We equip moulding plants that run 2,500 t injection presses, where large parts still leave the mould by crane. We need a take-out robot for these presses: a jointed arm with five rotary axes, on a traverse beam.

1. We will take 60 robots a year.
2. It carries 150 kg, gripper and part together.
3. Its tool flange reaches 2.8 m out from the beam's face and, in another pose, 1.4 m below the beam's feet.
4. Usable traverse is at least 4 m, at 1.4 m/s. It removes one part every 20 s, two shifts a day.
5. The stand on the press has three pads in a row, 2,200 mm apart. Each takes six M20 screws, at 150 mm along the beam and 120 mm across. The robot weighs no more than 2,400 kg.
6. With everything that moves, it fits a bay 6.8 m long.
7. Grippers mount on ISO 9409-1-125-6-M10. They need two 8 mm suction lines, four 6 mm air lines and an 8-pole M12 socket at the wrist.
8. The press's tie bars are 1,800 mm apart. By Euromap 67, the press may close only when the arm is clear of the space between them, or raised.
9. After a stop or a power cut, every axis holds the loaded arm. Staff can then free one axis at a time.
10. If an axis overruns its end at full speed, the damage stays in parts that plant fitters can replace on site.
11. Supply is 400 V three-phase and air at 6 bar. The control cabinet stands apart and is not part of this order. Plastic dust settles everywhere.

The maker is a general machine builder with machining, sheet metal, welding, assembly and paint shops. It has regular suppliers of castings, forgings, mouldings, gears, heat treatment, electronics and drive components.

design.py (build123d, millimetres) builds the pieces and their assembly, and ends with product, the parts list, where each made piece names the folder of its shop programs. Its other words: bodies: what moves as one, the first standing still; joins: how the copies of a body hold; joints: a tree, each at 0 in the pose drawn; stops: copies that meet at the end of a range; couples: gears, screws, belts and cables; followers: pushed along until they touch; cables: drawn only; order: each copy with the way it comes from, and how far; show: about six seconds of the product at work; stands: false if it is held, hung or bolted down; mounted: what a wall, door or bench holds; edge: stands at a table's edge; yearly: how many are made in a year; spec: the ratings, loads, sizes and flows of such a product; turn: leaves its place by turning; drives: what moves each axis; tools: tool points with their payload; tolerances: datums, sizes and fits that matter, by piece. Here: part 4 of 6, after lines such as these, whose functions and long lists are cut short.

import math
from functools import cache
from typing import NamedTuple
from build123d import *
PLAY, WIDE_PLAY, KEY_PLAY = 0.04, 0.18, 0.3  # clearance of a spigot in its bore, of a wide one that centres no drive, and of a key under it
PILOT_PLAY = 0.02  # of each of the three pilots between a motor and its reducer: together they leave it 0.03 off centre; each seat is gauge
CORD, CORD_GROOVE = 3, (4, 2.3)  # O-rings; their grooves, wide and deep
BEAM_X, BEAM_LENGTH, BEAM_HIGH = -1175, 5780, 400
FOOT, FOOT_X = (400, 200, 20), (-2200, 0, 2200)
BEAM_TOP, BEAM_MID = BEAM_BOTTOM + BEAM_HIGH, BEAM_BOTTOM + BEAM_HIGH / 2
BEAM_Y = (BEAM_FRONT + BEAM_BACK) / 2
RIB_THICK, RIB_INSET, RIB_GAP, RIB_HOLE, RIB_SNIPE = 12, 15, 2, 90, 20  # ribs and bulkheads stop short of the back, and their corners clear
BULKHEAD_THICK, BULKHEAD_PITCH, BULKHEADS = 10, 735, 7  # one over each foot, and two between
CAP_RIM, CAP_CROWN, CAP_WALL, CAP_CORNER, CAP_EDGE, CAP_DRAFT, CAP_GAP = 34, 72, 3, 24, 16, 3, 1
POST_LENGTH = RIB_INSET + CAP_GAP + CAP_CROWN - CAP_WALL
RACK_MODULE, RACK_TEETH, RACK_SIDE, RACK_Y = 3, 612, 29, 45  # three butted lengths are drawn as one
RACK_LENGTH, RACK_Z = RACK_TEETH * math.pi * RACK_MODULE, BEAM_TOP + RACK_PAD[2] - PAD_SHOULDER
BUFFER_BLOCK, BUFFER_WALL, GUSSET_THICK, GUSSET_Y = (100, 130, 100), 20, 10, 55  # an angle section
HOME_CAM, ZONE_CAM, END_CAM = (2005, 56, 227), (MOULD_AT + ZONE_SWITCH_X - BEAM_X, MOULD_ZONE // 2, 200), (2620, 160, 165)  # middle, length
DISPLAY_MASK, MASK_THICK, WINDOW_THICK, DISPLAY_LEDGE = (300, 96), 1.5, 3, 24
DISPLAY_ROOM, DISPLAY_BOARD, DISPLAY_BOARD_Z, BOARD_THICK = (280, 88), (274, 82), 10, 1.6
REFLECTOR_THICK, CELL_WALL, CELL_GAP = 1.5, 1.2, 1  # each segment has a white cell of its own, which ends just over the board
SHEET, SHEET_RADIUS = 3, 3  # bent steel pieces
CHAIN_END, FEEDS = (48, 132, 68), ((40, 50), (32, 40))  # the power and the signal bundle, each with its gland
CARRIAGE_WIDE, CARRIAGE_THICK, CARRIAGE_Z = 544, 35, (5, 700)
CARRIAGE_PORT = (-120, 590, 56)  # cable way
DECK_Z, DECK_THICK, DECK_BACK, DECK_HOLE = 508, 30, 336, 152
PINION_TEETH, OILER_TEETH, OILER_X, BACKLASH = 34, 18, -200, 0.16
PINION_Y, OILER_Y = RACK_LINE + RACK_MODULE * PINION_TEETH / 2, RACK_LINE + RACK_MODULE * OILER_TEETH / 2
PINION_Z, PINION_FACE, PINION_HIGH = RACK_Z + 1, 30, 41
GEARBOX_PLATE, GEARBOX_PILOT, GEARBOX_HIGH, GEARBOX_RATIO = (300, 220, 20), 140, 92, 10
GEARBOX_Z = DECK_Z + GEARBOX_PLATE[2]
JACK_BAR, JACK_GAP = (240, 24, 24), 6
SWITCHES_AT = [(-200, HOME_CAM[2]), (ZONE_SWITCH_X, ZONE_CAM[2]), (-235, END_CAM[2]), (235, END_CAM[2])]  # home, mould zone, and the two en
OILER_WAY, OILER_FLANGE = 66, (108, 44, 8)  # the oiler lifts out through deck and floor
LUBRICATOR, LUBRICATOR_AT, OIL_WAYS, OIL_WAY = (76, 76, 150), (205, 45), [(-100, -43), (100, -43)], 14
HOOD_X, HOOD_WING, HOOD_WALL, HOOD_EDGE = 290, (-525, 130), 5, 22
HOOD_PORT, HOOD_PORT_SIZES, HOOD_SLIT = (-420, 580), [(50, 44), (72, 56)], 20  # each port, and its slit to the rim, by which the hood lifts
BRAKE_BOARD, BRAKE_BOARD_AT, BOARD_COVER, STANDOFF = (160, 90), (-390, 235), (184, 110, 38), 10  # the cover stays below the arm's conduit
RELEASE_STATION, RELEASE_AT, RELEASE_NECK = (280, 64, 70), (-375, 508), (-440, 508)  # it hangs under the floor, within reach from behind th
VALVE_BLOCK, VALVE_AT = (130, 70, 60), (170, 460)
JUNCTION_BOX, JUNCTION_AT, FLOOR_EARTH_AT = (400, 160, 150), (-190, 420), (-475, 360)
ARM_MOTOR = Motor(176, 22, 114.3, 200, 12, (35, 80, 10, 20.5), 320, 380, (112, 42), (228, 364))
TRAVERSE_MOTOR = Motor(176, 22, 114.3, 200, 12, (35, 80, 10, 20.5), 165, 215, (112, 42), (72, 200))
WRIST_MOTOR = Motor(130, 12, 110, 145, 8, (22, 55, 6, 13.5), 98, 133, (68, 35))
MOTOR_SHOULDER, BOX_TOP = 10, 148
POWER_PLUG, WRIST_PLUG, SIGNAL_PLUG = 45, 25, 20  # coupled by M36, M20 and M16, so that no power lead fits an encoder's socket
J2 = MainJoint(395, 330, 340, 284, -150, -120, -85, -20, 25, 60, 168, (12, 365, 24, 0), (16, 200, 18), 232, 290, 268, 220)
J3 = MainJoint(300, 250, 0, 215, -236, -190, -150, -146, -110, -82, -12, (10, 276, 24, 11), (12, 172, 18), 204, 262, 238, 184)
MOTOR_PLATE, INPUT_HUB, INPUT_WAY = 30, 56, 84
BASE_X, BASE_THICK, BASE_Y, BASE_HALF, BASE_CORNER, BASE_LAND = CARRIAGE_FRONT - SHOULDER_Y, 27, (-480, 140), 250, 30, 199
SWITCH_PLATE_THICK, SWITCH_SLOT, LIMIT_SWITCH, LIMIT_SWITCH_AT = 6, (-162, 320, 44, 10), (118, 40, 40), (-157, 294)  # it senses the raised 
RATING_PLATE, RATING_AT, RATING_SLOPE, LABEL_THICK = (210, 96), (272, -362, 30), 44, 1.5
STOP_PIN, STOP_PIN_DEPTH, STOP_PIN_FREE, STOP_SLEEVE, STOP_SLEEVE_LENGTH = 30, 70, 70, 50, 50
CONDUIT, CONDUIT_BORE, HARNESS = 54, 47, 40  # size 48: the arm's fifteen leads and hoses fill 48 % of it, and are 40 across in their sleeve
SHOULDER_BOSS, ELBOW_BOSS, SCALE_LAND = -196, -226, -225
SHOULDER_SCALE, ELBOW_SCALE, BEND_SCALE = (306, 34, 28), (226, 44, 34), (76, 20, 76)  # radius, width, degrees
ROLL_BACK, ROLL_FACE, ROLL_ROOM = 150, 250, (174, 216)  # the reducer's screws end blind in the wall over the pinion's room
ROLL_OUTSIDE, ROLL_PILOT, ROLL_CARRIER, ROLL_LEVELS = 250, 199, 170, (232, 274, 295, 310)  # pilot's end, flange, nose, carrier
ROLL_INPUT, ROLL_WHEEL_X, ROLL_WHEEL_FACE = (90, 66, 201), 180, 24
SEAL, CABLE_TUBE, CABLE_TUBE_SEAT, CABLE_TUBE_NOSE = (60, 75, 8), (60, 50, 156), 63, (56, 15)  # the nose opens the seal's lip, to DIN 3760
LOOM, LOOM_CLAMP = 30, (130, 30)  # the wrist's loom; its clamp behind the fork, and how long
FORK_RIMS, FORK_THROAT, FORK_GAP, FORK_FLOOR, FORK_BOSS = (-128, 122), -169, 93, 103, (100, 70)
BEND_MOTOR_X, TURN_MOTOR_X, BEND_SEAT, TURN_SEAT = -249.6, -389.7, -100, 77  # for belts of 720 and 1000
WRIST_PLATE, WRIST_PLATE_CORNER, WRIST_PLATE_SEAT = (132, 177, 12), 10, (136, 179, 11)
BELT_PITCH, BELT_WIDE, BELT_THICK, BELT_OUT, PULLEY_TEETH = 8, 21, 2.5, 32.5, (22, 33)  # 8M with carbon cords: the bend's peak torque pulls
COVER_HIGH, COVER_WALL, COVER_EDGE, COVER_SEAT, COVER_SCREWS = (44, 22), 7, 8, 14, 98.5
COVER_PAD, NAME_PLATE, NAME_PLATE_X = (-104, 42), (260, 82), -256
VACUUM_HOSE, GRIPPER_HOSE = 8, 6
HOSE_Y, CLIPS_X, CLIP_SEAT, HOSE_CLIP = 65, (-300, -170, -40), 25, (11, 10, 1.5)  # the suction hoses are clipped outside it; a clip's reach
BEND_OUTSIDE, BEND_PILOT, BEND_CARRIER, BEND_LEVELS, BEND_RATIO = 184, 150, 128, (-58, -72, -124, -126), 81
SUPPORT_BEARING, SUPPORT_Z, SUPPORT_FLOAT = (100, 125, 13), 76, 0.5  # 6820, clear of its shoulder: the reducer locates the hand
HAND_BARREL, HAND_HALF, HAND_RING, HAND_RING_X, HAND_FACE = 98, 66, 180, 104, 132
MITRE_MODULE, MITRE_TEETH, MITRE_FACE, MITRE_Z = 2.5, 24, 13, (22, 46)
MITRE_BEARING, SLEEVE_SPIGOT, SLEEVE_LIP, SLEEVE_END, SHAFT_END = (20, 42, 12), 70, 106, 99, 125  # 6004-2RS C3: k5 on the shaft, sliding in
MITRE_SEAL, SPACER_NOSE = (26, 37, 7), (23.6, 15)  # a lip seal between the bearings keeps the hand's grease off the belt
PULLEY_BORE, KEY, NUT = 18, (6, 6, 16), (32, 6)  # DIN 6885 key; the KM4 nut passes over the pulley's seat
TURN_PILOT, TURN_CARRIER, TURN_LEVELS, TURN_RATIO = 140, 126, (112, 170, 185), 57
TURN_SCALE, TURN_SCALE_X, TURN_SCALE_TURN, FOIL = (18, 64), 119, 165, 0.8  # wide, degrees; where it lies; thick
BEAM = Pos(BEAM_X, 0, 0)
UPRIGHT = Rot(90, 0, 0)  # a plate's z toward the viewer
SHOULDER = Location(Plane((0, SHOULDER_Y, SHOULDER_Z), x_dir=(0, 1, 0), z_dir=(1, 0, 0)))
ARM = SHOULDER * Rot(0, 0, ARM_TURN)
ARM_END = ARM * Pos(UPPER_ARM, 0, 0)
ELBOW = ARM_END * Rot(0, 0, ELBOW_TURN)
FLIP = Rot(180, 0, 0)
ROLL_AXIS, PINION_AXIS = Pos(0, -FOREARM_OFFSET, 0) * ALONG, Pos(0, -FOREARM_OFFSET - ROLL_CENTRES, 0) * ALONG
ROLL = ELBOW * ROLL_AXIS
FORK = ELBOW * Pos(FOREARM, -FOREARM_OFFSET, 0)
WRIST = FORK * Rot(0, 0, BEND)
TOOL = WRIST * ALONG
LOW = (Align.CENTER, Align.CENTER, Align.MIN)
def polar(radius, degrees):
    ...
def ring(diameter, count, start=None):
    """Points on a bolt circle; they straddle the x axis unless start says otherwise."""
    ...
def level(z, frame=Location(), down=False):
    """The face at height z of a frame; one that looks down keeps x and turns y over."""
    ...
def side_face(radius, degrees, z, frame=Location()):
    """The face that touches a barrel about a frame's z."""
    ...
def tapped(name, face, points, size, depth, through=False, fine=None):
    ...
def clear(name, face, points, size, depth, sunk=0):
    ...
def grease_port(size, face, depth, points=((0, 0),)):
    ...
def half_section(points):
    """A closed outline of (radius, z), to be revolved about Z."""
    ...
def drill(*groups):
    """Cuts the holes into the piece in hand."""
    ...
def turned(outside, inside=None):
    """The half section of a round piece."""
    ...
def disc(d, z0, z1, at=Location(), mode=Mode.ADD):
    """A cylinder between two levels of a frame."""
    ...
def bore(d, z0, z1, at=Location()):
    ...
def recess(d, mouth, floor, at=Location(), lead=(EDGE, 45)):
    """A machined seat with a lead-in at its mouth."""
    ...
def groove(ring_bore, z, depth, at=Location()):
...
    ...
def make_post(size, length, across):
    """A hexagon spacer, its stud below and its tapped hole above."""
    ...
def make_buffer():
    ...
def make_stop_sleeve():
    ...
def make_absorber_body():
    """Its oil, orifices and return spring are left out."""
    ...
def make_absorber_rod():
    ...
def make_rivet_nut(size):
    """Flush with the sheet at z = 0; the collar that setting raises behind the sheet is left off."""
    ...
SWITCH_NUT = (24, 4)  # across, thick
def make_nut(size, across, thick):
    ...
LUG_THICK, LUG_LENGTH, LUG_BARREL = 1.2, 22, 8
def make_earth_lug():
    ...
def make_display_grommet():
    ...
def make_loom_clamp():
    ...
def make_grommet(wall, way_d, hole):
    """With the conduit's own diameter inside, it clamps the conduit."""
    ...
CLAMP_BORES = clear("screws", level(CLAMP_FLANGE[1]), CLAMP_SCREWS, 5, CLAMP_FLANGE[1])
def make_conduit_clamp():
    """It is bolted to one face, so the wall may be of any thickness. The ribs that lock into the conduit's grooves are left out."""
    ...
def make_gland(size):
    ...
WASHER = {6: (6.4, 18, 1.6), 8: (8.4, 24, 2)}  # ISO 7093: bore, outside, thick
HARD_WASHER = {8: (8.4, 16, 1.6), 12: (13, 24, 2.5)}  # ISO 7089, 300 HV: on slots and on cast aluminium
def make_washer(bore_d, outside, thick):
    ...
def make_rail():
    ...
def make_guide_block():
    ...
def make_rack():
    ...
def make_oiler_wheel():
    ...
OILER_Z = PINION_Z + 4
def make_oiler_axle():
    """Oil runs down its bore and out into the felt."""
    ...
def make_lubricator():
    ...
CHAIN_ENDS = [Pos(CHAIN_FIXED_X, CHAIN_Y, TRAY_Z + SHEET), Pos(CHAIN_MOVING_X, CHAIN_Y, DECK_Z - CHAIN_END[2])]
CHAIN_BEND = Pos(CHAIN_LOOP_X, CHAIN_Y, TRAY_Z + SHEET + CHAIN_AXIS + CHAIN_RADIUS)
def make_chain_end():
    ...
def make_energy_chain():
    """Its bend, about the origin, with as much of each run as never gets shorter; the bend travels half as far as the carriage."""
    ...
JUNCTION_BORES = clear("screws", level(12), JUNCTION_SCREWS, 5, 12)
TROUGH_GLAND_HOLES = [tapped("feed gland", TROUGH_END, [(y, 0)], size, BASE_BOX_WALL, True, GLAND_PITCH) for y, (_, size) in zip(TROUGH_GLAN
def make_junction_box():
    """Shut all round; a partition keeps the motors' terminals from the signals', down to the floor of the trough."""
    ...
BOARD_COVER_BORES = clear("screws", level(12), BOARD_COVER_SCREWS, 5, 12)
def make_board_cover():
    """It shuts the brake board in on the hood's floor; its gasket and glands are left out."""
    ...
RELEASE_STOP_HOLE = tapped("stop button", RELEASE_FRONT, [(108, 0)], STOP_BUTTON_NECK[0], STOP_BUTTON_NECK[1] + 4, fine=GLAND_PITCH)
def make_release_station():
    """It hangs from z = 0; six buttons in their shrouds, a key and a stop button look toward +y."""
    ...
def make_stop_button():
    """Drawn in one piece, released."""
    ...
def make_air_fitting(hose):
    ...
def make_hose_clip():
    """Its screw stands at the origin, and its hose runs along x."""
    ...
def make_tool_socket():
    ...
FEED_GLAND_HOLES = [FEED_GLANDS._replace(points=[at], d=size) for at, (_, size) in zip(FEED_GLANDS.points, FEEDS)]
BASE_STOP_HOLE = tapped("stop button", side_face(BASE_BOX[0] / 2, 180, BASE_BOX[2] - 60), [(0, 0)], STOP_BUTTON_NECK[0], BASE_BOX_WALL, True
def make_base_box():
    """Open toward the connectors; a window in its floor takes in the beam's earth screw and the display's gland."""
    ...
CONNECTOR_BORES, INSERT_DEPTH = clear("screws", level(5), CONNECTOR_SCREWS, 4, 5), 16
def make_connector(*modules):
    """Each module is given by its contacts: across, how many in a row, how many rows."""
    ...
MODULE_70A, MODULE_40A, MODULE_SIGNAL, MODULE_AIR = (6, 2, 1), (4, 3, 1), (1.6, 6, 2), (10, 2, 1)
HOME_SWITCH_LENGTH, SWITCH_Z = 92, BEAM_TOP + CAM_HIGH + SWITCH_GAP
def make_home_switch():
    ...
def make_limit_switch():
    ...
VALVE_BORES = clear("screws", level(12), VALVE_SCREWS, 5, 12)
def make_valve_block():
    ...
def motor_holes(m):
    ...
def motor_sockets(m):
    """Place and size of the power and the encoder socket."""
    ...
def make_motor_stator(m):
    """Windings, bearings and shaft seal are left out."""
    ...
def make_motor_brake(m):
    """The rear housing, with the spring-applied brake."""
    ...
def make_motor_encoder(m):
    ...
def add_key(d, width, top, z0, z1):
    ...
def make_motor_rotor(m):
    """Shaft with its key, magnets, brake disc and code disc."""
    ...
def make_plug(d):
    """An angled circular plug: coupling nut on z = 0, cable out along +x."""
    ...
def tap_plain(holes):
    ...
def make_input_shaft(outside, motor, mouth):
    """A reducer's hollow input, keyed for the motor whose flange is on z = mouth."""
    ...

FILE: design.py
GEARBOX_OUTPUT = PINION_Z + PINION_HIGH - GEARBOX_Z
GEARBOX_TAPS = [tapped("plate screws", level(0, down=True), GEARBOX_SCREWS, 8, 16), tapped("motor screws", level(GEARBOX_HIGH), ring(TRAVERSE_MOTOR.circle, 4), 12, 22)]
GEARBOX_OUTPUT_TAPS = tapped("pinion screws", level(GEARBOX_OUTPUT, down=True), PINION_HOLES.points, 8, 16)


def make_gearbox_case():
    with BuildPart() as case:
        revolve(turned([(GEARBOX_PILOT - PLAY, GEARBOX_OUTPUT + 8, 0), (190, 0, 18), (150, 18, GEARBOX_HIGH - 30)]), Axis.Z)
        extrude(panel(TRAVERSE_MOTOR.side, TRAVERSE_MOTOR.side, 14, level(GEARBOX_HIGH - 30)), amount=30)
        bore(100.1, GEARBOX_OUTPUT, 0)
        bore(120.2, -30.1, -9.9)
        bore(INPUT_HUB + 0.1, 0, GEARBOX_HIGH)
        recess(TRAVERSE_MOTOR.pilot, GEARBOX_HIGH, GEARBOX_HIGH - 6)
        for holes in GEARBOX_TAPS:
            tap_plain(holes)
    return case.part


def make_gearbox_output():
    with BuildPart() as output:
        revolve(turned([(100, GEARBOX_OUTPUT, -30), (120, -30, -10), (100, -10, -0.1)]), Axis.Z)
        bore(40, GEARBOX_OUTPUT, GEARBOX_OUTPUT + 7)
        bore(30.1, -24.1, 0)
        tap_plain(GEARBOX_OUTPUT_TAPS)
    return output.part


def make_gearbox_input():
    return make_input_shaft([(30, -24, 0.5), (INPUT_HUB, 0.5, GEARBOX_HIGH - MOTOR_SHOULDER)], TRAVERSE_MOTOR, GEARBOX_HIGH)


def case_bores(joint):
    size, circle, count, sunk = joint.case_screws
    return clear("screws", level(joint.flange), ring(circle, count), size, joint.flange - joint.seat, sunk)


def carrier_taps(joint):
    size, circle, count = joint.carrier_screws
    return tapped("screws", level(joint.face), ring(circle, count), size, 2 * size)


def race(joint):
    """The carrier's shoulder between the main bearings: diameter, from, to."""
    return joint.carrier + 14, joint.back + 30, joint.flange - 16


def carrier_seal(joint):
    return joint.carrier - 15


def case_outlet(joint):
    """Grease that goes in on the motor's side comes out here, behind the gears."""
    return grease_port(10, side_face(joint.outside / 2, 270, joint.seat + 15), (joint.outside - race(joint)[0]) / 2)


def make_main_case(joint):
    steps = [(joint.pilot - WIDE_PLAY, joint.back, joint.seat), (joint.outside, joint.seat, joint.flange)] + [(joint.nose, joint.flange, joint.rim - 5)] * bool(joint.nose)
    d, z0, z1 = race(joint)
    with BuildPart() as case:
        revolve(turned(steps), Axis.Z)
        bore(joint.carrier + 0.1, joint.back + 10, joint.face)
        bore(d + 0.1, z0 - 0.05, z1 + 0.05)
        drill(case_bores(joint), case_outlet(joint))
    return case.part


def make_main_carrier(joint):
    d, z0, z1 = race(joint)
    with BuildPart() as carrier:
        revolve(turned([(joint.carrier - PLAY, joint.back + 11, z0), (d, z0, z1), (joint.carrier - PILOT_PLAY, z1, joint.face)]), Axis.Z)
        bore(40.1, joint.back, joint.face)
        bore(46.1, joint.face - 40.1, joint.face - 29.9)
        groove(carrier_seal(joint), joint.face, -CORD_GROOVE[1])
        tap_plain(carrier_taps(joint))
    return carrier.part


def make_main_input(joint):
    hub = joint.motor - ARM_MOTOR.shaft[1] - 8
    steps = [(40, joint.back + 11.5, joint.face - 40), (46, joint.face - 40, joint.face - 30), (40, joint.face - 30, hub), (INPUT_HUB, hub, joint.motor - MOTOR_SHOULDER)]
    return make_input_shaft(steps, ARM_MOTOR, joint.motor)


ROLL_CASE_BORES = clear("screws", level(ROLL_LEVELS[1]), ROLL_CASE_TAPS.points, 10, ROLL_LEVELS[1] - ROLL_FACE)
ROLL_CARRIER_TAPS = tapped("tube screws", level(ROLL_LEVELS[3]), TUBE_HOLES[0].points, 12, 22)
ROLL_INPUT_TAPS = tapped("wheel screws", level(ROLL_INPUT[2], down=True), ROLL_WHEEL_HOLES.points, 5, 12)
ROLL_OUTLET = grease_port(10, side_face(ROLL_OUTSIDE / 2, 30, ROLL_FACE + 12), (ROLL_OUTSIDE - ROLL_CARRIER - 12) / 2)
SEAL_INSET = 8  # of an O-ring on a reducer's pilot, from the flange


def pilot_groove(pilot, z):
    revolve(half_section([(pilot / 2 - CORD_GROOVE[1], z - 2), (pilot / 2 + 1, z - 2), (pilot / 2 + 1, z + 2), (pilot / 2 - CORD_GROOVE[1], z + 2)]), Axis.Z, mode=Mode.SUBTRACT)


def make_roll_case():
    back, flange, nose, _ = ROLL_LEVELS
    with BuildPart() as case:
        inside = [(ROLL_CARRIER + 0.1, back, back + 14), (ROLL_CARRIER + 12.1, back + 14, nose - 14), (ROLL_CARRIER + 0.1, nose - 14, nose)]
        revolve(turned([(ROLL_PILOT - WIDE_PLAY, back, ROLL_FACE), (ROLL_OUTSIDE, ROLL_FACE, flange), (ROLL_PILOT, flange, nose)], inside), Axis.Z)
        pilot_groove(ROLL_PILOT, ROLL_FACE - SEAL_INSET)
        drill(ROLL_CASE_BORES, ROLL_OUTLET)
    return case.part


def make_roll_carrier():
    back, flange, nose, face = ROLL_LEVELS
    outside = [(ROLL_CARRIER - PLAY, back, back + 14.05), (ROLL_CARRIER + 12, back + 14.05, nose - 14.05), (ROLL_CARRIER - PLAY, nose - 14.05, face)]
    inside = [(ROLL_INPUT[0] + 0.1, back, ROLL_FACE), (ROLL_INPUT[0] + 10.1, ROLL_FACE, flange + 0.1), (CABLE_TUBE_SEAT, flange + 0.1, face)]
    with BuildPart() as carrier:
        revolve(turned(outside, inside), Axis.Z)
        tap_plain(ROLL_CARRIER_TAPS)
    return carrier.part


def make_roll_input():
    d, hollow, end = ROLL_INPUT
    with BuildPart() as sleeve:
        revolve(turned([(d - PLAY, end, ROLL_FACE + 0.1), (d + 10, ROLL_FACE + 0.1, ROLL_LEVELS[1])], [(hollow, end, ROLL_LEVELS[1])]), Axis.Z)
        tap_plain(ROLL_INPUT_TAPS)
    return sleeve.part


BEND_CASE_BORES = clear("screws", level(BEND_LEVELS[2], down=True), BEND_CASE_TAPS.points, 8, BEND_SEAT - BEND_LEVELS[2], 9)
BEND_CARRIER_BORES = clear("screws", level(BEND_LEVELS[3], down=True), BEND_CARRIER_TAPS.points, 10, BEND_LEVELS[0] - BEND_LEVELS[3], 14)
BEND_PORTS = grease_port(10, level(BEND_LEVELS[2], down=True), 12, [(0, -71), (0, 71)])  # in and out, under the left cover
BEND_PULLEY_Z = BEND_LEVELS[3] - 2
PULLEY_LONG, PULLEY_RECESS = 27, 6


def make_bend_case():
    _, front, back, _ = BEND_LEVELS
    inside = [(BEND_CARRIER + 0.1, back, back + 12), (BEND_CARRIER + 10.1, back + 12, front - 12), (BEND_CARRIER + 0.1, front - 12, front)]
    with BuildPart() as case:
        revolve(turned([(BEND_OUTSIDE, back, BEND_SEAT), (BEND_PILOT - PLAY, BEND_SEAT, front)], inside), Axis.Z)
        drill(BEND_CASE_BORES, BEND_PORTS)
    return case.part


def make_bend_carrier():
    face, front, back, end = BEND_LEVELS
    outside = [(BEND_CARRIER - PLAY, end, back + 12.05), (BEND_CARRIER + 10, back + 12.05, front - 12.05), (BEND_CARRIER - PLAY, front - 12.05, face)]
    with BuildPart() as carrier:
        revolve(turned(outside, [(30.1, end, back + 12), (40.1, back + 12, front), (0, front, face)]), Axis.Z)
        drill(BEND_CARRIER_BORES)
    return carrier.part


BEND_INPUT_END = BEND_PULLEY_Z - (SHAFT_END - NUT_END)


def make_bend_input():
    _, front, back, _ = BEND_LEVELS
    with BuildPart() as shaft:
        revolve(turned([(PULLEY_BORE, BEND_INPUT_END, BEND_PULLEY_Z), (30, BEND_PULLEY_Z, back + 12.1), (40, back + 12.1, front - 0.1)]), Axis.Z)
        add_key(PULLEY_BORE, KEY[0], PULLEY_BORE / 2 + 2.5, BEND_INPUT_END + 2, BEND_PULLEY_Z - 2)
        bore(6, BEND_INPUT_END, BEND_INPUT_END + 14)
    return shaft.part


TURN_CASE_BORES = clear("screws", level(TURN_LEVELS[1]), TURN_CASE_TAPS.points, 8, TURN_LEVELS[1] - HAND_FACE)
TURN_CARRIER_TAPS = tapped("flange screws", level(TURN_LEVELS[2]), FLANGE_HOLES[0].points, 8, 16)
TURN_PORTS = [grease_port(10, side_face(HAND_RING / 2, angle, z), (HAND_RING - TURN_CARRIER - 10) / 2) for angle, z in ((-30, HAND_FACE + 11), (90, HAND_FACE + 21))]  # in and out


def make_turn_case():
    back, flange, _ = TURN_LEVELS
    inside = [(TURN_CARRIER - 13.9, back, HAND_FACE + 4), (TURN_CARRIER + 10.1, HAND_FACE + 4, flange - 10), (TURN_CARRIER + 0.1, flange - 10, flange)]
    with BuildPart() as case:
        revolve(turned([(TURN_PILOT - PLAY, back, HAND_FACE), (HAND_RING, HAND_FACE, flange)], inside), Axis.Z)
        pilot_groove(TURN_PILOT, HAND_FACE - SEAL_INSET)
        drill(TURN_CASE_BORES, *TURN_PORTS)
    return case.part


def make_turn_carrier():
    back, flange, face = TURN_LEVELS
    outside = [(TURN_CARRIER - 14, back, HAND_FACE + 4.05), (TURN_CARRIER + 10, HAND_FACE + 4.05, flange - 10.05), (TURN_CARRIER - PLAY, flange - 10.05, face)]
    with BuildPart() as carrier:
        revolve(turned(outside, [(34.1, back, HAND_FACE), (44.1, HAND_FACE, flange), (0, flange, face)]), Axis.Z)
        tap_plain(TURN_CARRIER_TAPS)
        tap_plain(CARRIER_DOWEL)
    return carrier.part


def make_turn_input():
    mouth = NUT_END + 2
    with BuildPart() as shaft:
        revolve(turned([(34, mouth, HAND_FACE + 0.1), (44, HAND_FACE + 0.1, TURN_LEVELS[1] - 0.1)]), Axis.Z)
        bore(PULLEY_BORE, mouth, SHAFT_END + 2)
        keyway(KEY[0], PULLEY_BORE / 2 + 2.5, mouth, SHAFT_END + 2)
    return shaft.part


def pulley_radius(teeth):
    """Over the teeth; the belt's pitch line lies 0.8 further out."""
    return teeth * BELT_PITCH / (2 * math.pi) - 0.8


def pulley_grooves(teeth, z0, z1):
    with Locations(*[Pos(*p, z0) for p in ring(2 * pulley_radius(teeth) - 1.6, teeth)]):
        Cylinder(2.6, z1 - z0, align=LOW, mode=Mode.SUBTRACT)


def make_motor_pulley():
    d, z0, z1 = 2 * pulley_radius(PULLEY_TEETH[0]), BELT_OUT - 1, BELT_OUT + BELT_WIDE + 1
    with BuildPart() as pulley:
        disc(38, MOTOR_SHOULDER, z0)
        disc(d + 5, z0 - 1.5, HUB_END)
        revolve(half_section([(d / 2, z0), (d, z0), (d, z1), (d / 2, z1)]), Axis.Z, mode=Mode.SUBTRACT)
        pulley_grooves(PULLEY_TEETH[0], z0, z1)
        bore(WRIST_MOTOR.shaft[0], 0, HUB_END)
        keyway(*WRIST_MOTOR.shaft[2:], 0, HUB_END)
    return pulley.part


def make_driven_pulley():
    with BuildPart() as pulley:
        disc(30, 0, 3)
        disc(2 * pulley_radius(PULLEY_TEETH[1]), 3, PULLEY_LONG)
        pulley_grooves(PULLEY_TEETH[1], 3, PULLEY_LONG)
        bore(END_DISC[0] + 2, PULLEY_LONG - PULLEY_RECESS, PULLEY_LONG)
        bore(PULLEY_BORE, 0, PULLEY_LONG)
        keyway(KEY[0], PULLEY_BORE / 2 + 2.5, 0, PULLEY_LONG)
    return pulley.part


def belt_loop(motor_x, grow):
    """Round the driven pulley at the origin and the motor's."""
    small, large = (pulley_radius(teeth) + grow for teeth in PULLEY_TEETH)
    angle = 90 + math.degrees(math.asin((large - small) / -motor_x))
    (a, b), (c, d) = polar(large, angle), polar(small, angle)
    return Face(Wire([Edge.make_three_point_arc((a, -b), (large, 0), (a, b)), Edge.make_line((a, b), (motor_x + c, d)),
                      Edge.make_three_point_arc((motor_x + c, d), (motor_x - small, 0), (motor_x + c, -d)), Edge.make_line((motor_x + c, -d), (a, -b))]))


def make_belt(motor_x):
    with BuildPart() as belt:
        extrude(belt_loop(motor_x, BELT_THICK) - belt_loop(motor_x, 0), amount=BELT_WIDE, dir=(0, 0, 1))
    return belt.part


def make_mitre_gear():
    """Straight teeth that run to the apex at the origin, the first on +x."""
    cone, spur = MITRE_MODULE * MITRE_TEETH / math.sqrt(2), MITRE_TEETH * math.sqrt(2)
    toe, back = 1 - MITRE_FACE / cone, MITRE_MODULE * spur / 2
    heel = lambda h: ((cone + h) / math.sqrt(2), (cone - h) / math.sqrt(2))  # radius and z, h above the pitch cone
    heights = [k * MITRE_MODULE for k in (-1.4, -0.6, 0, 0.5, 0.95)]
    half = lambda h: (back + h) * math.radians(flank(back + h, MITRE_MODULE, spur, 0.3))
    tooth = [Vector(heel(h)[0], side * half(h), heel(h)[1]) for side in (-1, 1) for h in heights[::-side]]
    root = heel(-1.25 * MITRE_MODULE)
    with BuildPart() as gear:
        body = [(0, MITRE_Z[0]), (root[0] * toe - 1.2, MITRE_Z[0]), (root[0] * toe, root[1] * toe), root, heel(-3 * MITRE_MODULE), (19, heel(-3 * MITRE_MODULE)[1]), (19, MITRE_Z[1] - 1), (13, MITRE_Z[1] - 1), (13, MITRE_Z[1]), (0, MITRE_Z[1])]
        revolve(half_section(body), Axis.Z)
        one = Solid.make_loft([Wire.make_polygon([p * k for p in tooth]) for k in (toe + 0.01, 0.99)], ruled=True)
        add([one.moved(Rot(0, 0, 360 * k / MITRE_TEETH)) for k in range(MITRE_TEETH)])
        bore(MITRE_BEARING[0], 0, MITRE_Z[1])
        keyway(KEY[0], MITRE_BEARING[0] / 2 + 2.5, 0, MITRE_Z[1])
    return gear.part


def make_key():
    with BuildPart() as key:
        extrude(slots([(0, 0)], KEY[2], KEY[0]), amount=KEY[1])
    return key.part


def make_lock_nut():
    with BuildPart() as nut:
        revolve(turned([(26, 0, 1), (NUT[0], 1, NUT[1])], [(MITRE_BEARING[0], 0, NUT[1])]), Axis.Z)
        with PolarLocations(NUT[0] / 2, 4):
            Box(4, 4, NUT[1], align=LOW, mode=Mode.SUBTRACT)
    return nut.part


# ======================================================================== where the pieces stand

GEARBOX = Pos(0, PINION_Y, GEARBOX_Z)
ON_FLOOR = Pos(0, 0, DECK_Z)
TRAVERSE_DRIVE = GEARBOX * Pos(0, 0, GEARBOX_HIGH)
SHOULDER_DRIVE = SHOULDER * Pos(0, 0, J2.motor)
ELBOW_DRIVE = ELBOW * Pos(0, 0, J3.motor) * Rot(0, 0, 180)
ROLL_DRIVE = ELBOW * PINION_AXIS * Pos(0, 0, ROLL_BACK) * FLIP
WRIST_PLATES = [FORK * seat.location for seat in WRIST_MOTOR_SEATS]
BEND_DRIVE, TURN_DRIVE = (plate * FLIP for plate in WRIST_PLATES)
SHAFT_ENDS = [drive * FLIP for drive in (ROLL_DRIVE, BEND_DRIVE, TURN_DRIVE)]  # z out along each wrist motor's shaft
ROLL_WHEEL = ROLL * Pos(0, 0, ROLL_WHEEL_X) * Rot(0, 0, -90)  # a tooth toward the pinion, which shows it a gap
ROLL_INPUT_AT = ROLL_WHEEL * Pos(0, 0, -ROLL_WHEEL_X)
CARTRIDGES = [WRIST, TOOL]
MITRE_SHAFTS = [WRIST, TOOL * Rot(0, 0, 180 / MITRE_TEETH)]
DRIVEN_PULLEYS = [FORK * Pos(0, 0, BEND_PULLEY_Z) * FLIP, WRIST * Pos(0, 0, NUT_END)]
END_DISCS = [at * Pos(0, 0, HUB_END) for at in SHAFT_ENDS] + [at * Pos(0, 0, PULLEY_LONG - PULLEY_RECESS) for at in DRIVEN_PULLEYS]
LEFT_COVER, RIGHT_COVER = FORK * Pos(0, 0, FORK_RIMS[0]) * FLIP, FORK * Pos(0, 0, FORK_RIMS[1])
COVER_FACE = RIGHT_COVER * Pos(0, 0, COVER_HIGH[1])
SCALES = [(ARM * Pos(0, 0, SCALE_LAND), SHOULDER_SCALE), (ARM_END * Rot(0, 0, 180) * Pos(0, 0, SCALE_LAND), ELBOW_SCALE), (COVER_FACE, BEND_SCALE)]
TURN_SCALE_AT = TOOL * Pos(0, 0, TURN_SCALE_X) * Rot(0, 0, TURN_SCALE_TURN)
SWITCH_PLATE_AT = SHOULDER * SWITCH_FACE.location
LIMIT_SWITCH_PLACE = SWITCH_PLATE_AT * Pos(*LIMIT_SWITCH_AT, SWITCH_PLATE_THICK)
BRAKE_BOARD_PLACE = ON_FLOOR * Pos(*BRAKE_BOARD_AT, SHEET + STANDOFF)
BOARD_COVER_PLACE = ON_FLOOR * Pos(*BRAKE_BOARD_AT, SHEET)
VALVE_PLACE, JUNCTION = ON_FLOOR * Pos(*VALVE_AT, SHEET), ON_FLOOR * Pos(*JUNCTION_AT, SHEET)
LUBRICATOR_PLACE, RELEASE_PLACE = ON_FLOOR * Pos(*LUBRICATOR_AT, SHEET), ON_FLOOR * Pos(*RELEASE_AT)
SWITCHES = [Pos(*at, SWITCH_Z) for at in SWITCHES_AT]
JACK = Pos(0, JACK_Y, DECK_Z)
JACK_SCREW = 40
REFLECTOR = BEAM * DISPLAY * Pos(0, 0, DISPLAY_LEDGE)
WINDOW = REFLECTOR * Pos(0, 0, REFLECTOR_THICK)


def in_mesh(x, teeth):
    """A pinion at x, turned so that it meshes with the rack."""
    past = (x - BEAM_X + RACK_LENGTH / 2) % (math.pi * RACK_MODULE)
    return Rot(0, 0, -90 - math.degrees(past / (RACK_MODULE * teeth / 2)))


PINION_TURN = in_mesh(0, PINION_TEETH)
PINION = Pos(0, PINION_Y, PINION_Z) * PINION_TURN
OILER = Pos(OILER_X, OILER_Y, OILER_Z)
DRIVES = [(TRAVERSE_DRIVE, TRAVERSE_MOTOR), (SHOULDER_DRIVE, ARM_MOTOR), (ELBOW_DRIVE, ARM_MOTOR), (ROLL_DRIVE, WRIST_MOTOR), (BEND_DRIVE, WRIST_MOTOR), (TURN_DRIVE, WRIST_MOTOR)]
PLUG_TURNS = [(180, 180), (20, 90), (90, 90), (180, 180), (180, 180), (0, 0)]  # the way that each motor's two cables leave
PLUGS = [[(drive * at * Rot(0, 0, turn), d) for (at, d), turn in zip(motor_sockets(m), turns)] for (drive, m), turns in zip(DRIVES, PLUG_TURNS)]


def heads(holes, *places):
    return [at for place in places for at in holes.heads(place)]


def on(points, z, *places):
    return [place * Pos(*p, z) for place in places for p in points]


def in_beam(places):
    return [BEAM * at for at in places]


END_CAPS = on([(0, 0)], CAP_GAP, *in_beam(BEAM_ENDS))
CAP_WASHERS, HOOD_WASHERS = heads(CAP_HOLES, *END_CAPS), [at for holes in HOOD_HOLES for at in holes.heads(ON_FLOOR)]
GLANDS = DISPLAY_GLAND.mouths(BEAM) + [holes.mouths(SHOULDER)[0] for holes in BRACKET_GLANDS[::-1]]
GEARBOX_WASHERS, CARRIER_WASHERS, WRIST_WASHERS = on(GEARBOX_SLOTS, 0, GEARBOX), carrier_holes(J3).heads(ELBOW), on(WRIST_PLATE_SCREWS, WRIST_PLATE[2], *WRIST_PLATES)
TUBE_WASHERS = [holes.heads(ROLL) for holes in TUBE_HOLES]

RIVET_NUT_PLACES = {5: VALVE_NUT_HOLES.mouths(ON_FLOOR), 6: [at for holes in HOOD_NUT_HOLES for at in holes.mouths(ON_FLOOR)]}
EARTH_LUGS = [BEAM_EARTH.mouths(BEAM)[0], RIVET_NUT_PLACES[6][-1]]
STOPS = [stop.mouths(ARM)[0] for stop in ARM_STOPS] + LOWER_STOP.mouths(SHOULDER)
CLAMPS = [ARM * holes.face.location for holes in ARM_CLAMP_TAPS] + [ELBOW * ELBOW_CLAMP_TAPS.face.location]
GUSSETS = [at * Pos(BUFFER_WALL, side * GUSSET_Y + GUSSET_THICK / 2, BUFFER_WALL) * UPRIGHT for at in in_beam(BUFFER_BLOCKS) for side in (-1, 1)]
FEED_GLAND_PLACES = [holes.mouths(BEAM * BASE_BOX_PLACE)[0] for holes in FEED_GLAND_HOLES]
TROUGH_GLAND_PLACES = [holes.mouths(JUNCTION)[0] for holes in TROUGH_GLAND_HOLES]
STOP_BUTTONS = BASE_STOP_HOLE.mouths(BEAM * BASE_BOX_PLACE) + RELEASE_STOP_HOLE.mouths(RELEASE_PLACE)
LARGE_PLUGS = [port.mouths(frame)[0] for port, frame in ((BRACKET_PLUG, SHOULDER), (HOUSING_PLUG, ELBOW), (ROLL_PLUG, ELBOW), (HAND_PLUGS[0], WRIST))]
SMALL_PLUGS = [at for port, frame in ((case_outlet(J2), ARM), (case_outlet(J3), ARM_END), (ROLL_OUTLET, ROLL), (BEND_PORTS, FORK), (HAND_PLUGS[1], WRIST), *[(port, TOOL) for port in TURN_PORTS])
               for at in port.mouths(frame)]
VACUUM_FITTINGS, GRIPPER_FITTINGS = [outlet.mouths(LEFT_COVER)[0] for outlet in AIR_OUTLETS], GRIPPER_OUTLETS.mouths(LEFT_COVER)
TOOL_SOCKET_PLACE = TOOL_SOCKET.mouths(LEFT_COVER)[0]
HOSE_CLIPS = [at * Rot(0, 0, 180 * (y > 0)) for at, (_, y) in zip(CLIP_TAPS.mouths(LEFT_COVER), CLIP_TAPS.points)]

# Cap screws are of class 10.9 and go in with medium threadlocker; each reducer's ring holds three times its rated torque by friction.
CAP, BUTTON, SUNK = "ISO4762", "ISO7380", "ISO10642"
SCREWS = {  # standard, size, length, places
    "Rail screw": (CAP, 12, 40, heads(RAIL_BORES, *in_beam(RAILS))),
    "Rack screw": (CAP, 8, 35, RACK_BORES.heads(BEAM * RACK)),
    "Rail stop screw": (CAP, 8, 40, heads(RAIL_STOP_HOLES, *in_beam(RAIL_STOPS))),
    "Buffer block screw": (CAP, 12, 35, heads(BUFFER_BLOCK_HOLES, *in_beam(BUFFER_BLOCKS))),
    "Absorber screw": (CAP, 12, 30, heads(ABSORBER_BORES, *in_beam(ABSORBERS))),
    "Cam screw": (CAP, 6, 20, [at for cam in CAMS for at in cam_holes(cam).heads(BEAM * cam_place(cam))]),
    "End cap screw": (BUTTON, 8, 20, on([(0, 0)], WASHER[8][2], *CAP_WASHERS)),
    "Tray screw": (CAP, 8, 16, TRAY_HOLES.heads(BEAM * TRAY) + BASE_BOX_BORES.heads(BEAM * BASE_BOX_PLACE)),
    "Lid screw": (CAP, 6, 16, CONNECTOR_BRACKET_HOLES.heads(BEAM * CONNECTOR_BRACKET)),
    "Chain screw": (CAP, 6, 12, TRAY_CHAIN_HOLES.heads(BEAM * TRAY) + FLOOR_CHAIN_HOLES.heads(ON_FLOOR)),
    "Connector screw": (CAP, 4, 12, heads(CONNECTOR_BORES, *in_beam(CONNECTOR_PLACES))),
    "Display case screw": (BUTTON, 5, 12, DISPLAY_CASE_HOLES.heads(BEAM * DISPLAY)),
    "Board screw": (CAP, 3, 6, on(DISPLAY_BOARD_HOLES.points, DISPLAY_BOARD_Z + BOARD_THICK, BEAM * DISPLAY) + on(BRAKE_BOARD_SCREWS, BOARD_THICK, BRAKE_BOARD_PLACE)),
    "Mask screw": (BUTTON, 3, 12, on(MASK_HOLES.points, WINDOW_THICK + MASK_THICK, WINDOW)),
    "Block screw": (CAP, 10, 40, CARRIAGE_HOLES[0].heads(CARRIAGE)),
    "Deck screw": (CAP, 12, 45, CARRIAGE_HOLES[1].heads(CARRIAGE)),
    "Striker screw": (CAP, 16, 60, STRIKER_HOLES.heads(DECK)),
    "Oiler screw": (CAP, 6, 20, on(OILING_SCREWS, SHEET + OILER_FLANGE[2], ON_FLOOR)),
    "Release station screw": (CAP, 6, 12, FLOOR_RELEASE_HOLES.heads(ON_FLOOR)),
    "Gearbox screw": (CAP, 8, 25, GEARBOX_PLATE_HOLES.heads(ON_FLOOR * Pos(0, PINION_Y))),
    "Pinion screw": (CAP, 8, 45, PINION_HOLES.heads(PINION)),
    "Gearbox plate screw": (CAP, 12, 45, on([(0, 0)], HARD_WASHER[12][2], *GEARBOX_WASHERS)),
    "Jack bar screw": (CAP, 10, 45, JACK_BAR_HOLES.heads(JACK)),
    "Jack screw": (CAP, 10, JACK_SCREW, [at * Pos(0, 0, JACK_SCREW - JACK_BAR[1] - JACK_GAP) for at in JACK_HOLES.mouths(JACK)]),
    "Motor screw": (CAP, 12, 40, heads(motor_holes(ARM_MOTOR), TRAVERSE_DRIVE, SHOULDER_DRIVE, ELBOW_DRIVE)),
    "Floor screw": (CAP, 8, 16, FLOOR_DECK_HOLES.heads(ON_FLOOR)),
    "Valve screw": (CAP, 5, 20, VALVE_BORES.heads(VALVE_PLACE) + JUNCTION_BORES.heads(JUNCTION) + BOARD_COVER_BORES.heads(BOARD_COVER_PLACE)),
    "Hood screw": (BUTTON, 6, 16, on([(0, 0)], WASHER[6][2], *HOOD_WASHERS)),
    "Earth screw": (CAP, 6, 12, on([(0, 0)], LUG_THICK, *EARTH_LUGS)),
    "Bracket screw": (CAP, 16, 55, on(BASE_SCREWS, CARRIAGE_THICK + BASE_THICK, CARRIAGE)),
    "Switch plate screw": (CAP, 6, 16, SWITCH_PLATE_HOLES.heads(SWITCH_PLATE_AT)),
    "Limit switch screw": (CAP, 5, 35, LIMIT_SWITCH_HOLES.heads(LIMIT_SWITCH_PLACE)),
    "Shoulder case screw": (CAP, 12, 60, case_bores(J2).heads(ARM)),
    "Shoulder carrier screw": (CAP, 16, 60, carrier_holes(J2).heads(SHOULDER)),
    "Motor plate screw": (CAP, 10, 30, [at for frame, joint in ((SHOULDER, J2), (ELBOW, J3)) for at in motor_plate_holes(joint)[0].heads(frame * Pos(0, 0, plate_seat(joint)))]),
    "Elbow case screw": (CAP, 10, 50, case_bores(J3).heads(ARM_END)),
    "Elbow carrier screw": (CAP, 12, 50, on([(0, 0)], HARD_WASHER[12][2], *CARRIER_WASHERS)),
    "Clamp screw": (CAP, 5, 16, heads(CLAMP_BORES, *CLAMPS)),
    "Rating plate screw": (BUTTON, 3, 8, on(RATING_TAPS.points, LABEL_THICK, SHOULDER * RATING_FACE.location)),
    "Hose clip screw": (BUTTON, 4, 8, on([(0, 0)], HOSE_CLIP[2], *HOSE_CLIPS)),
    "Scale screw": (BUTTON, 4, 8, [at for place, arc in SCALES for at in on(scale_screws(arc), LABEL_THICK, place)]),
    "Roll case screw": (CAP, 10, 45, ROLL_CASE_BORES.heads(ROLL)),
    "Roll wheel screw": (CAP, 5, 25, ROLL_WHEEL_HOLES.heads(ROLL_WHEEL)),
    "Wrist motor screw": (CAP, 8, 25, heads(motor_holes(WRIST_MOTOR), ROLL_DRIVE, BEND_DRIVE, TURN_DRIVE)),
    "Tube root screw": (CAP, 12, 45, on([(0, 0)], HARD_WASHER[12][2], *TUBE_WASHERS[0])),
    "Tube end screw": (CAP, 12, 45, on([(0, 0)], HARD_WASHER[12][2], *TUBE_WASHERS[1])),
    "Wrist plate screw": (CAP, 8, 25, on([(0, 0)], HARD_WASHER[8][2], *WRIST_WASHERS)),
    "Bend case screw": (CAP, 8, 30, BEND_CASE_BORES.heads(FORK)),
    "Bend carrier screw": (CAP, 10, 70, BEND_CARRIER_BORES.heads(WRIST)),
    "Sleeve screw": (CAP, 6, 40, heads(SLEEVE_HOLES, *CARTRIDGES)),
    "End screw": (SUNK, 6, 16, [at * Pos(0, 0, END_DISC[1]) for at in END_DISCS]),
    "Turn case screw": (CAP, 8, 55, TURN_CASE_BORES.heads(TOOL)),
    "Flange screw": (CAP, 8, 25, FLANGE_HOLES[0].heads(TOOL)),
    "Cover screw": (CAP, 5, 25, on(COVER_POINTS, COVER_SEAT, LEFT_COVER, RIGHT_COVER)),
    "Shaft cap screw": (CAP, 4, 10, SHAFT_CAP_HOLES.heads(COVER_FACE)),
}


def copies(piece, *places):
    return [at * piece for at in places]


def screws(name):
    *size, places = SCREWS[name]
    return copies(make_screw(*size), *places)


def squeezed(z, side):
    """The middle of an O-ring in a face groove."""
    return Pos(0, 0, z + side * CORD_GROOVE[1] / 2)


def pilot_ring(pilot):
    return round(pilot - CORD_GROOVE[1] - CORD)


if __name__ == "__main__":
    assembly = Compound(children=[
        BEAM * make_beam(),  # Beam-1
        BEAM * make_beam_top(),  # Beam top-1
        BEAM * make_beam_bottom(),  # Beam bottom-1
        BEAM * make_beam_back(),  # Beam back-1
        *copies(make_foot(), *[BEAM * Pos(x, BEAM_Y) for x in FOOT_X]),  # Foot
        *copies(make_end_rib(), *[BEAM * at * Rot(0, 0, turn) * Pos(0, 0, -RIB_INSET - RIB_THICK) for at, turn in zip(BEAM_ENDS, (180, 0))]),  # End rib
        *copies(make_bulkhead(), *[BEAM * Plane.YZ.location * Pos(BEAM_Y, BEAM_MID, x - BULKHEAD_THICK / 2) for x in BULKHEAD_X]),  # Bulkhead
        *copies(make_rail_pad(), *in_beam(RAIL_PADS)),  # Rail pad
        *copies(make_rack_pad(), *in_beam(RACK_PADS)),  # Rack pad
        *copies(make_post(8, POST_LENGTH, 13), *on(RIB_HOLES.points, -RIB_INSET, *in_beam(BEAM_ENDS))),  # Cap post
        *copies(make_end_cap(), *END_CAPS),  # End cap
        *copies(make_washer(*WASHER[8]), *CAP_WASHERS),  # End cap washer
        *copies(make_rail(), *in_beam(RAILS)),  # Rail
        BEAM * RACK * make_rack(),  # Rack-1
        *copies(make_rail_stop(), *in_beam(RAIL_STOPS)),  # Rail stop
        *copies(make_buffer_block(), *in_beam(BUFFER_BLOCKS)),  # Buffer block
        *copies(make_buffer_gusset(), *GUSSETS),  # Buffer gusset
        *copies(make_buffer(), *heads(BUFFER_STUD, *in_beam(BUFFER_BLOCKS))),  # Buffer
        *copies(make_absorber_body(), *in_beam(ABSORBERS)),  # Absorber body
        *copies(make_absorber_rod(), *in_beam(ABSORBERS)),  # Absorber rod
        BEAM * cam_place(HOME_CAM) * make_home_cam(),  # Home cam-1
        *copies(make_zone_cam(), *[BEAM * cam_place(cam) for cam in ZONE_CAMS]),  # Zone cam
        *copies(make_end_cam(), *[BEAM * cam_place(cam) for cam in CAMS[-2:]]),  # End cam
        DISPLAY_WAY.mouths(BEAM)[0] * make_display_grommet(),  # Display grommet-1
        BEAM * DISPLAY * make_display_case(),  # Display case-1
        BEAM * DISPLAY * Pos(0, 0, DISPLAY_BOARD_Z) * make_display_board(),  # Display board-1
        REFLECTOR * make_display_reflector(),  # Display reflector-1
        WINDOW * make_display_window(),  # Display window-1
        WINDOW * Pos(0, 0, WINDOW_THICK) * make_display_mask(),  # Display mask-1
        BEAM * TRAY * make_chain_tray(),  # Chain tray-1
        *copies(make_chain_guide(), *CHAIN_GUIDES),  # Chain guide
        *copies(make_chain_end(), *CHAIN_ENDS),  # Chain end
        CHAIN_BEND * make_energy_chain(),  # Energy chain-1
        BEAM * BASE_BOX_PLACE * make_base_box(),  # Base box-1
        *copies(make_gland(FEEDS[0][1]), FEED_GLAND_PLACES[0], TROUGH_GLAND_PLACES[0]),  # Power gland
        *copies(make_gland(FEEDS[1][1]), FEED_GLAND_PLACES[1], TROUGH_GLAND_PLACES[1]),  # Signal gland
        *copies(make_stop_button(), *STOP_BUTTONS),  # Stop button
        BEAM * CONNECTOR_BRACKET * make_connector_bracket(),  # Connector bracket-1
        BEAM * CONNECTOR_PLACES[0] * make_connector(*[MODULE_SIGNAL] * 6),  # Signal connector-1
        BEAM * CONNECTOR_PLACES[1] * make_connector(*[MODULE_70A] * 5),  # Base connector-1
        BEAM * CONNECTOR_PLACES[2] * make_connector(*[MODULE_40A] * 5, MODULE_AIR),  # Wrist connector-1
        *copies(make_guide_block(), *BLOCKS),  # Guide block
        CARRIAGE * make_carriage_plate(),  # Carriage plate-1
        DECK * make_deck(),  # Deck-1
        DECK * Pos(0, STRIKER_Y) * make_striker(),  # Striker-1
        *copies(make_dowel(8, 32), *on(BASE_DOWELS, CARRIAGE_THICK - 16, CARRIAGE), *on(CARRIAGE_HOLES[4].points, -16, CARRIAGE), *on(CARRIER_DOWEL.points, TURN_LEVELS[2] - CARRIER_DOWEL.depth, TOOL), *on(TUBE_DOWEL.points, TUBE_END - 16, ROLL)),  # Dowel
        ON_FLOOR * Pos(0, PINION_Y) * make_gearbox_plate(),  # Gearbox plate-1
        JACK * make_jack_bar(),  # Jack bar-1
        GEARBOX * make_gearbox_case(),  # Gearbox case-1
        GEARBOX * PINION_TURN * make_gearbox_output(),  # Gearbox output-1
        GEARBOX * make_gearbox_input(),  # Gearbox input-1
        PINION * make_traverse_pinion(),  # Traverse pinion-1
        OILER * make_oiler_axle(),  # Oiler axle-1
        OILER * in_mesh(OILER_X, OILER_TEETH) * make_oiler_wheel(),  # Oiler wheel-1
        LUBRICATOR_PLACE * make_lubricator(),  # Lubricator-1
        SWITCHES[0] * make_home_switch(),  # Home switch-1
        SWITCHES[1] * make_home_switch(),  # Zone switch-1
        *copies(make_home_switch(), *SWITCHES[2:]),  # End switch
        TRAVERSE_DRIVE * make_motor_stator(TRAVERSE_MOTOR),  # Traverse stator-1
        TRAVERSE_DRIVE * make_motor_brake(TRAVERSE_MOTOR),  # Traverse brake-1
        TRAVERSE_DRIVE * make_motor_encoder(TRAVERSE_MOTOR),  # Traverse encoder-1
        TRAVERSE_DRIVE * make_motor_rotor(TRAVERSE_MOTOR),  # Traverse rotor-1
        ON_FLOOR * make_hood_floor(),  # Hood floor-1
        *copies(make_post(3, STANDOFF, 5.5), *BOARD_POST_HOLES.mouths(ON_FLOOR)),  # Board post
        BRAKE_BOARD_PLACE * make_brake_board(),  # Brake board-1
        BOARD_COVER_PLACE * make_board_cover(),  # Board cover-1
        VALVE_PLACE * make_valve_block(),  # Valve block-1
        JUNCTION * make_junction_box(),  # Junction box-1
        RELEASE_PLACE * make_release_station(),  # Release station-1
        ON_FLOOR * make_hood(),  # Hood-1
        CARRIAGE * Pos(*CARRIAGE_PORT[:2], CARRIAGE_THICK) * make_grommet(CARRIAGE_THICK, HOOD_PORT_SIZES[0][1], CARRIAGE_PORT[2]),  # Hood grommet-1
        ON_FLOOR * Pos(*HOOD_PORTS[1]) * UPRIGHT * make_grommet(HOOD_WALL, CONDUIT, HOOD_PORT_SIZES[1][0]),  # Hood clamp-1
        *copies(make_washer(*WASHER[6]), *HOOD_WASHERS),  # Hood washer
        *copies(make_washer(*HARD_WASHER[12]), *GEARBOX_WASHERS, *CARRIER_WASHERS, *TUBE_WASHERS[0], *TUBE_WASHERS[1]),  # Large washer
        *copies(make_washer(*HARD_WASHER[8]), *WRIST_WASHERS),  # Wrist plate washer
        *copies(make_rivet_nut(5), *RIVET_NUT_PLACES[5]),  # Valve nut
        *copies(make_rivet_nut(6), *RIVET_NUT_PLACES[6]),  # Floor nut
        *copies(make_nut(10, 16, 8.4), *JACK_HOLES.mouths(JACK)),  # Jack nut

        *copies(make_nut(18, *SWITCH_NUT), *on(SWITCHES_AT, 0, ON_FLOOR)),  # Home switch nut
        *copies(make_earth_lug(), *EARTH_LUGS),  # Earth lug
        SHOULDER * make_shoulder_bracket(),  # Shoulder bracket-1
        SHOULDER * RATING_FACE.location * make_rating_plate(),  # Rating plate-1
        SWITCH_PLATE_AT * make_switch_plate(),  # Switch plate-1
        LIMIT_SWITCH_PLACE * make_limit_switch(),  # Limit switch-1
        ARM * make_main_case(J2),  # Shoulder reducer case-1
        SHOULDER * make_main_carrier(J2),  # Shoulder reducer carrier-1
        SHOULDER * make_main_input(J2),  # Shoulder reducer input-1
        SHOULDER * squeezed(J2.face, -1) * make_o_ring(carrier_seal(J2)),  # Shoulder carrier seal-1
        SHOULDER * Pos(0, 0, plate_seat(J2)) * make_shoulder_motor_plate(),  # Shoulder motor plate-1
        SHOULDER * squeezed(plate_seat(J2), 1) * make_o_ring(plate_seal(J2)),  # Shoulder plate seal-1
        *copies(make_o_ring(MOTOR_SEAL), SHOULDER_DRIVE * squeezed(0, -1), ELBOW_DRIVE * squeezed(0, -1)),  # Motor seal
        *copies(make_motor_stator(ARM_MOTOR), SHOULDER_DRIVE, ELBOW_DRIVE),  # Arm stator
        *copies(make_motor_brake(ARM_MOTOR), SHOULDER_DRIVE, ELBOW_DRIVE),  # Arm brake
        *copies(make_motor_encoder(ARM_MOTOR), SHOULDER_DRIVE, ELBOW_DRIVE),  # Arm encoder
        *copies(make_motor_rotor(ARM_MOTOR), SHOULDER_DRIVE, ELBOW_DRIVE),  # Arm rotor
        ARM * make_upper_arm(),  # Upper arm-1
        *copies(make_conduit_clamp(), *CLAMPS[:2]),  # Arm clamp
        *copies(make_stop_pin(), *on([(0, 0)], -STOP_PIN_DEPTH, *STOPS)),  # Stop pin
        *copies(make_stop_sleeve(), *on([(0, 0)], SLEEVE_START, *STOPS)),  # Stop sleeve
        SCALES[0][0] * make_shoulder_scale(),  # Shoulder scale-1
        SCALES[1][0] * make_elbow_scale(),  # Elbow scale-1
        ARM_END * make_main_case(J3),  # Elbow reducer case-1
        ELBOW * make_main_carrier(J3),  # Elbow reducer carrier-1
        ELBOW * Rot(0, 0, 180) * make_main_input(J3),  # Elbow reducer input-1
        ELBOW * squeezed(J3.face, -1) * make_o_ring(carrier_seal(J3)),  # Elbow carrier seal-1
        ELBOW * make_elbow_housing(),  # Elbow housing-1
        ELBOW * Pos(0, 0, plate_seat(J3)) * make_elbow_motor_plate(),  # Elbow motor plate-1
        ELBOW * squeezed(plate_seat(J3), 1) * make_o_ring(plate_seal(J3)),  # Elbow plate seal-1
        CLAMPS[2] * make_conduit_clamp(),  # Elbow clamp-1
        *copies(make_motor_stator(WRIST_MOTOR), ROLL_DRIVE, BEND_DRIVE, TURN_DRIVE),  # Wrist stator
        *copies(make_motor_brake(WRIST_MOTOR), ROLL_DRIVE, BEND_DRIVE, TURN_DRIVE),  # Wrist brake
        *copies(make_motor_encoder(WRIST_MOTOR), ROLL_DRIVE, BEND_DRIVE, TURN_DRIVE),  # Wrist encoder
        *copies(make_motor_rotor(WRIST_MOTOR), ROLL_DRIVE, BEND_DRIVE, TURN_DRIVE),  # Wrist rotor
        ROLL_DRIVE * squeezed(0, -1) * make_o_ring(ROLL_MOTOR_SEAL),  # Roll motor seal-1
        SHAFT_ENDS[0] * make_roll_pinion(),  # Roll pinion-1
        ROLL_WHEEL * make_roll_wheel(),  # Roll wheel-1
        ROLL * make_roll_case(),  # Roll reducer case-1
        ROLL * make_roll_carrier(),  # Roll reducer carrier-1
        ROLL_INPUT_AT * make_roll_input(),  # Roll reducer input-1
        ROLL * Pos(0, 0, ROLL_FACE - SEAL_INSET) * make_o_ring(pilot_ring(ROLL_PILOT)),  # Roll case seal-1
        ROLL * Pos(0, 0, ROLL_ROOM[0] - SEAL[2]) * make_lip_seal(*SEAL),  # Lip seal-1
        ROLL * make_cable_tube(),  # Cable tube-1
        ROLL * make_forearm_tube(),  # Forearm tube-1
        ROLL * Pos(0, 0, TUBE_END - LOOM_CLAMP[0]) * make_loom_clamp(),  # Loom clamp-1
        FORK * make_fork(),  # Fork-1
        *copies(make_wrist_motor_plate(), *WRIST_PLATES),  # Wrist motor plate
        *copies(make_motor_pulley(), *SHAFT_ENDS[1:]),  # Motor pulley
        *copies(make_driven_pulley(), *DRIVEN_PULLEYS),  # Driven pulley
        *copies(make_end_disc(), *END_DISCS),  # End disc
        FORK * Pos(0, 0, BEND_SEAT - BELT_OUT - BELT_WIDE) * make_belt(BEND_MOTOR_X),  # Bend belt-1
        FORK * Pos(0, 0, TURN_SEAT + BELT_OUT) * make_belt(TURN_MOTOR_X),  # Turn belt-1
        FORK * make_bend_case(),  # Bend reducer case-1
        WRIST * make_bend_carrier(),  # Bend reducer carrier-1
        FORK * make_bend_input(),  # Bend reducer input-1
        FORK * Pos(0, 0, SUPPORT_Z) * make_bearing_ring(SUPPORT_BEARING, True),  # Support bearing outer-1
        FORK * Pos(0, 0, SUPPORT_Z) * make_bearing_ring(SUPPORT_BEARING, False),  # Support bearing inner-1
        LEFT_COVER * make_left_cover(),  # Left cover-1
        *copies(make_air_fitting(VACUUM_HOSE), *VACUUM_FITTINGS),  # Air fitting
        *copies(make_air_fitting(GRIPPER_HOSE), *GRIPPER_FITTINGS),  # Gripper fitting
        TOOL_SOCKET_PLACE * make_tool_socket(),  # Tool socket-1
        *copies(make_hose_clip(), *HOSE_CLIPS),  # Hose clip
        RIGHT_COVER * make_right_cover(),  # Right cover-1
        COVER_FACE * make_shaft_cap(),  # Shaft cap-1
        COVER_FACE * make_bend_scale(),  # Bend scale-1
        RIGHT_COVER * Pos(NAME_PLATE_X, 0, COVER_PAD[1]) * make_name_plate(),  # Name plate-1
        WRIST * make_hand(),  # Hand-1
        TURN_SCALE_AT * make_turn_scale(),  # Turn scale-1
        *copies(make_bearing_sleeve(), *CARTRIDGES),  # Bearing sleeve
        *copies(make_o_ring(pilot_ring(SLEEVE_SPIGOT)), *[at * Pos(0, 0, SLEEVE_GROOVE[0] + CORD_GROOVE[0] / 2) for at in CARTRIDGES]),  # Sleeve seal
        *copies(make_bearing_ring(MITRE_BEARING, True), *[at * Pos(0, 0, z) for at in CARTRIDGES for z in MITRE_BEARINGS]),  # Mitre bearing outer
        *copies(make_bearing_ring(MITRE_BEARING, False), *[at * Pos(0, 0, z) for at in CARTRIDGES for z in MITRE_BEARINGS]),  # Mitre bearing inner
        *copies(make_bearing_spacer(), *[at * Pos(0, 0, MITRE_BEARINGS[1]) * FLIP for at in CARTRIDGES]),  # Bearing spacer
        *copies(make_lip_seal(*MITRE_SEAL), *[at * Pos(0, 0, SEAL_BACK) * FLIP for at in CARTRIDGES]),  # Mitre seal
        *copies(make_mitre_shaft(), *MITRE_SHAFTS),  # Mitre shaft
        *copies(make_mitre_gear(), *MITRE_SHAFTS),  # Mitre gear
        *copies(make_key(), *[at * key_place(*key) for at in MITRE_SHAFTS for key in SHAFT_KEYS]),  # Key
        *copies(make_lock_nut(), *[at * Pos(0, 0, SLEEVE_END) for at in MITRE_SHAFTS]),  # Lock nut
        TOOL * make_turn_case(),  # Turn reducer case-1
        TOOL * make_turn_carrier(),  # Turn reducer carrier-1
        MITRE_SHAFTS[1] * make_turn_input(),  # Turn reducer input-1
        TOOL * Pos(0, 0, HAND_FACE - SEAL_INSET) * make_o_ring(pilot_ring(TURN_PILOT)),  # Turn case seal-1
        TOOL * make_tool_flange(),  # Tool flange-1
        *copies(make_grease_plug(16), *LARGE_PLUGS),  # Grease plug
        *copies(make_grease_plug(10), *SMALL_PLUGS),  # Small grease plug
        *copies(make_gland(20), *GLANDS[:3]),  # Small gland
        GLANDS[3] * make_gland(25),  # Large gland-1
        *copies(make_plug(POWER_PLUG), *[at for pair in PLUGS for at, d in pair if d == POWER_PLUG]),  # Power plug
        *copies(make_plug(WRIST_PLUG), *[at for pair in PLUGS for at, d in pair if d == WRIST_PLUG]),  # Wrist plug
        *copies(make_plug(SIGNAL_PLUG), *[at for pair in PLUGS for at, d in pair if d == SIGNAL_PLUG]),  # Small plug
        *screws("Rail screw"),  # Rail screw
        *screws("Rack screw"),  # Rack screw
        *screws("Rail stop screw"),  # Rail stop screw
        *screws("Buffer block screw"),  # Buffer block screw
        *screws("Absorber screw"),  # Absorber screw
        *screws("Cam screw"),  # Cam screw
        *screws("End cap screw"),  # End cap screw
        *screws("Tray screw"),  # Tray screw
        *screws("Lid screw"),  # Lid screw
        *screws("Chain screw"),  # Chain screw
        *screws("Connector screw"),  # Connector screw
        *screws("Display case screw"),  # Display case screw
        *screws("Board screw"),  # Board screw
        *screws("Mask screw"),  # Mask screw
        *screws("Block screw"),  # Block screw
        *screws("Deck screw"),  # Deck screw
        *screws("Striker screw"),  # Striker screw
        *screws("Oiler screw"),  # Oiler screw
        *screws("Release station screw"),  # Release station screw
        *screws("Gearbox screw"),  # Gearbox screw
        *screws("Pinion screw"),  # Pinion screw
        *screws("Gearbox plate screw"),  # Gearbox plate screw
        *screws("Jack bar screw"),  # Jack bar screw
        *screws("Jack screw"),  # Jack screw
        *screws("Motor screw"),  # Motor screw
        *screws("Floor screw"),  # Floor screw
        *screws("Valve screw"),  # Valve screw
        *screws("Hood screw"),  # Hood screw
        *screws("Earth screw"),  # Earth screw
        *screws("Bracket screw"),  # Bracket screw
        *screws("Switch plate screw"),  # Switch plate screw
        *screws("Limit switch screw"),  # Limit switch screw
        *screws("Shoulder case screw"),  # Shoulder case screw
        *screws("Shoulder carrier screw"),  # Shoulder carrier screw
        *screws("Motor plate screw"),  # Motor plate screw
        *screws("Elbow case screw"),  # Elbow case screw
        *screws("Elbow carrier screw"),  # Elbow carrier screw
        *screws("Clamp screw"),  # Clamp screw
        *screws("Rating plate screw"),  # Rating plate screw
        *screws("Hose clip screw"),  # Hose clip screw
        *screws("Scale screw"),  # Scale screw
        *screws("Roll case screw"),  # Roll case screw
        *screws("Roll wheel screw"),  # Roll wheel screw
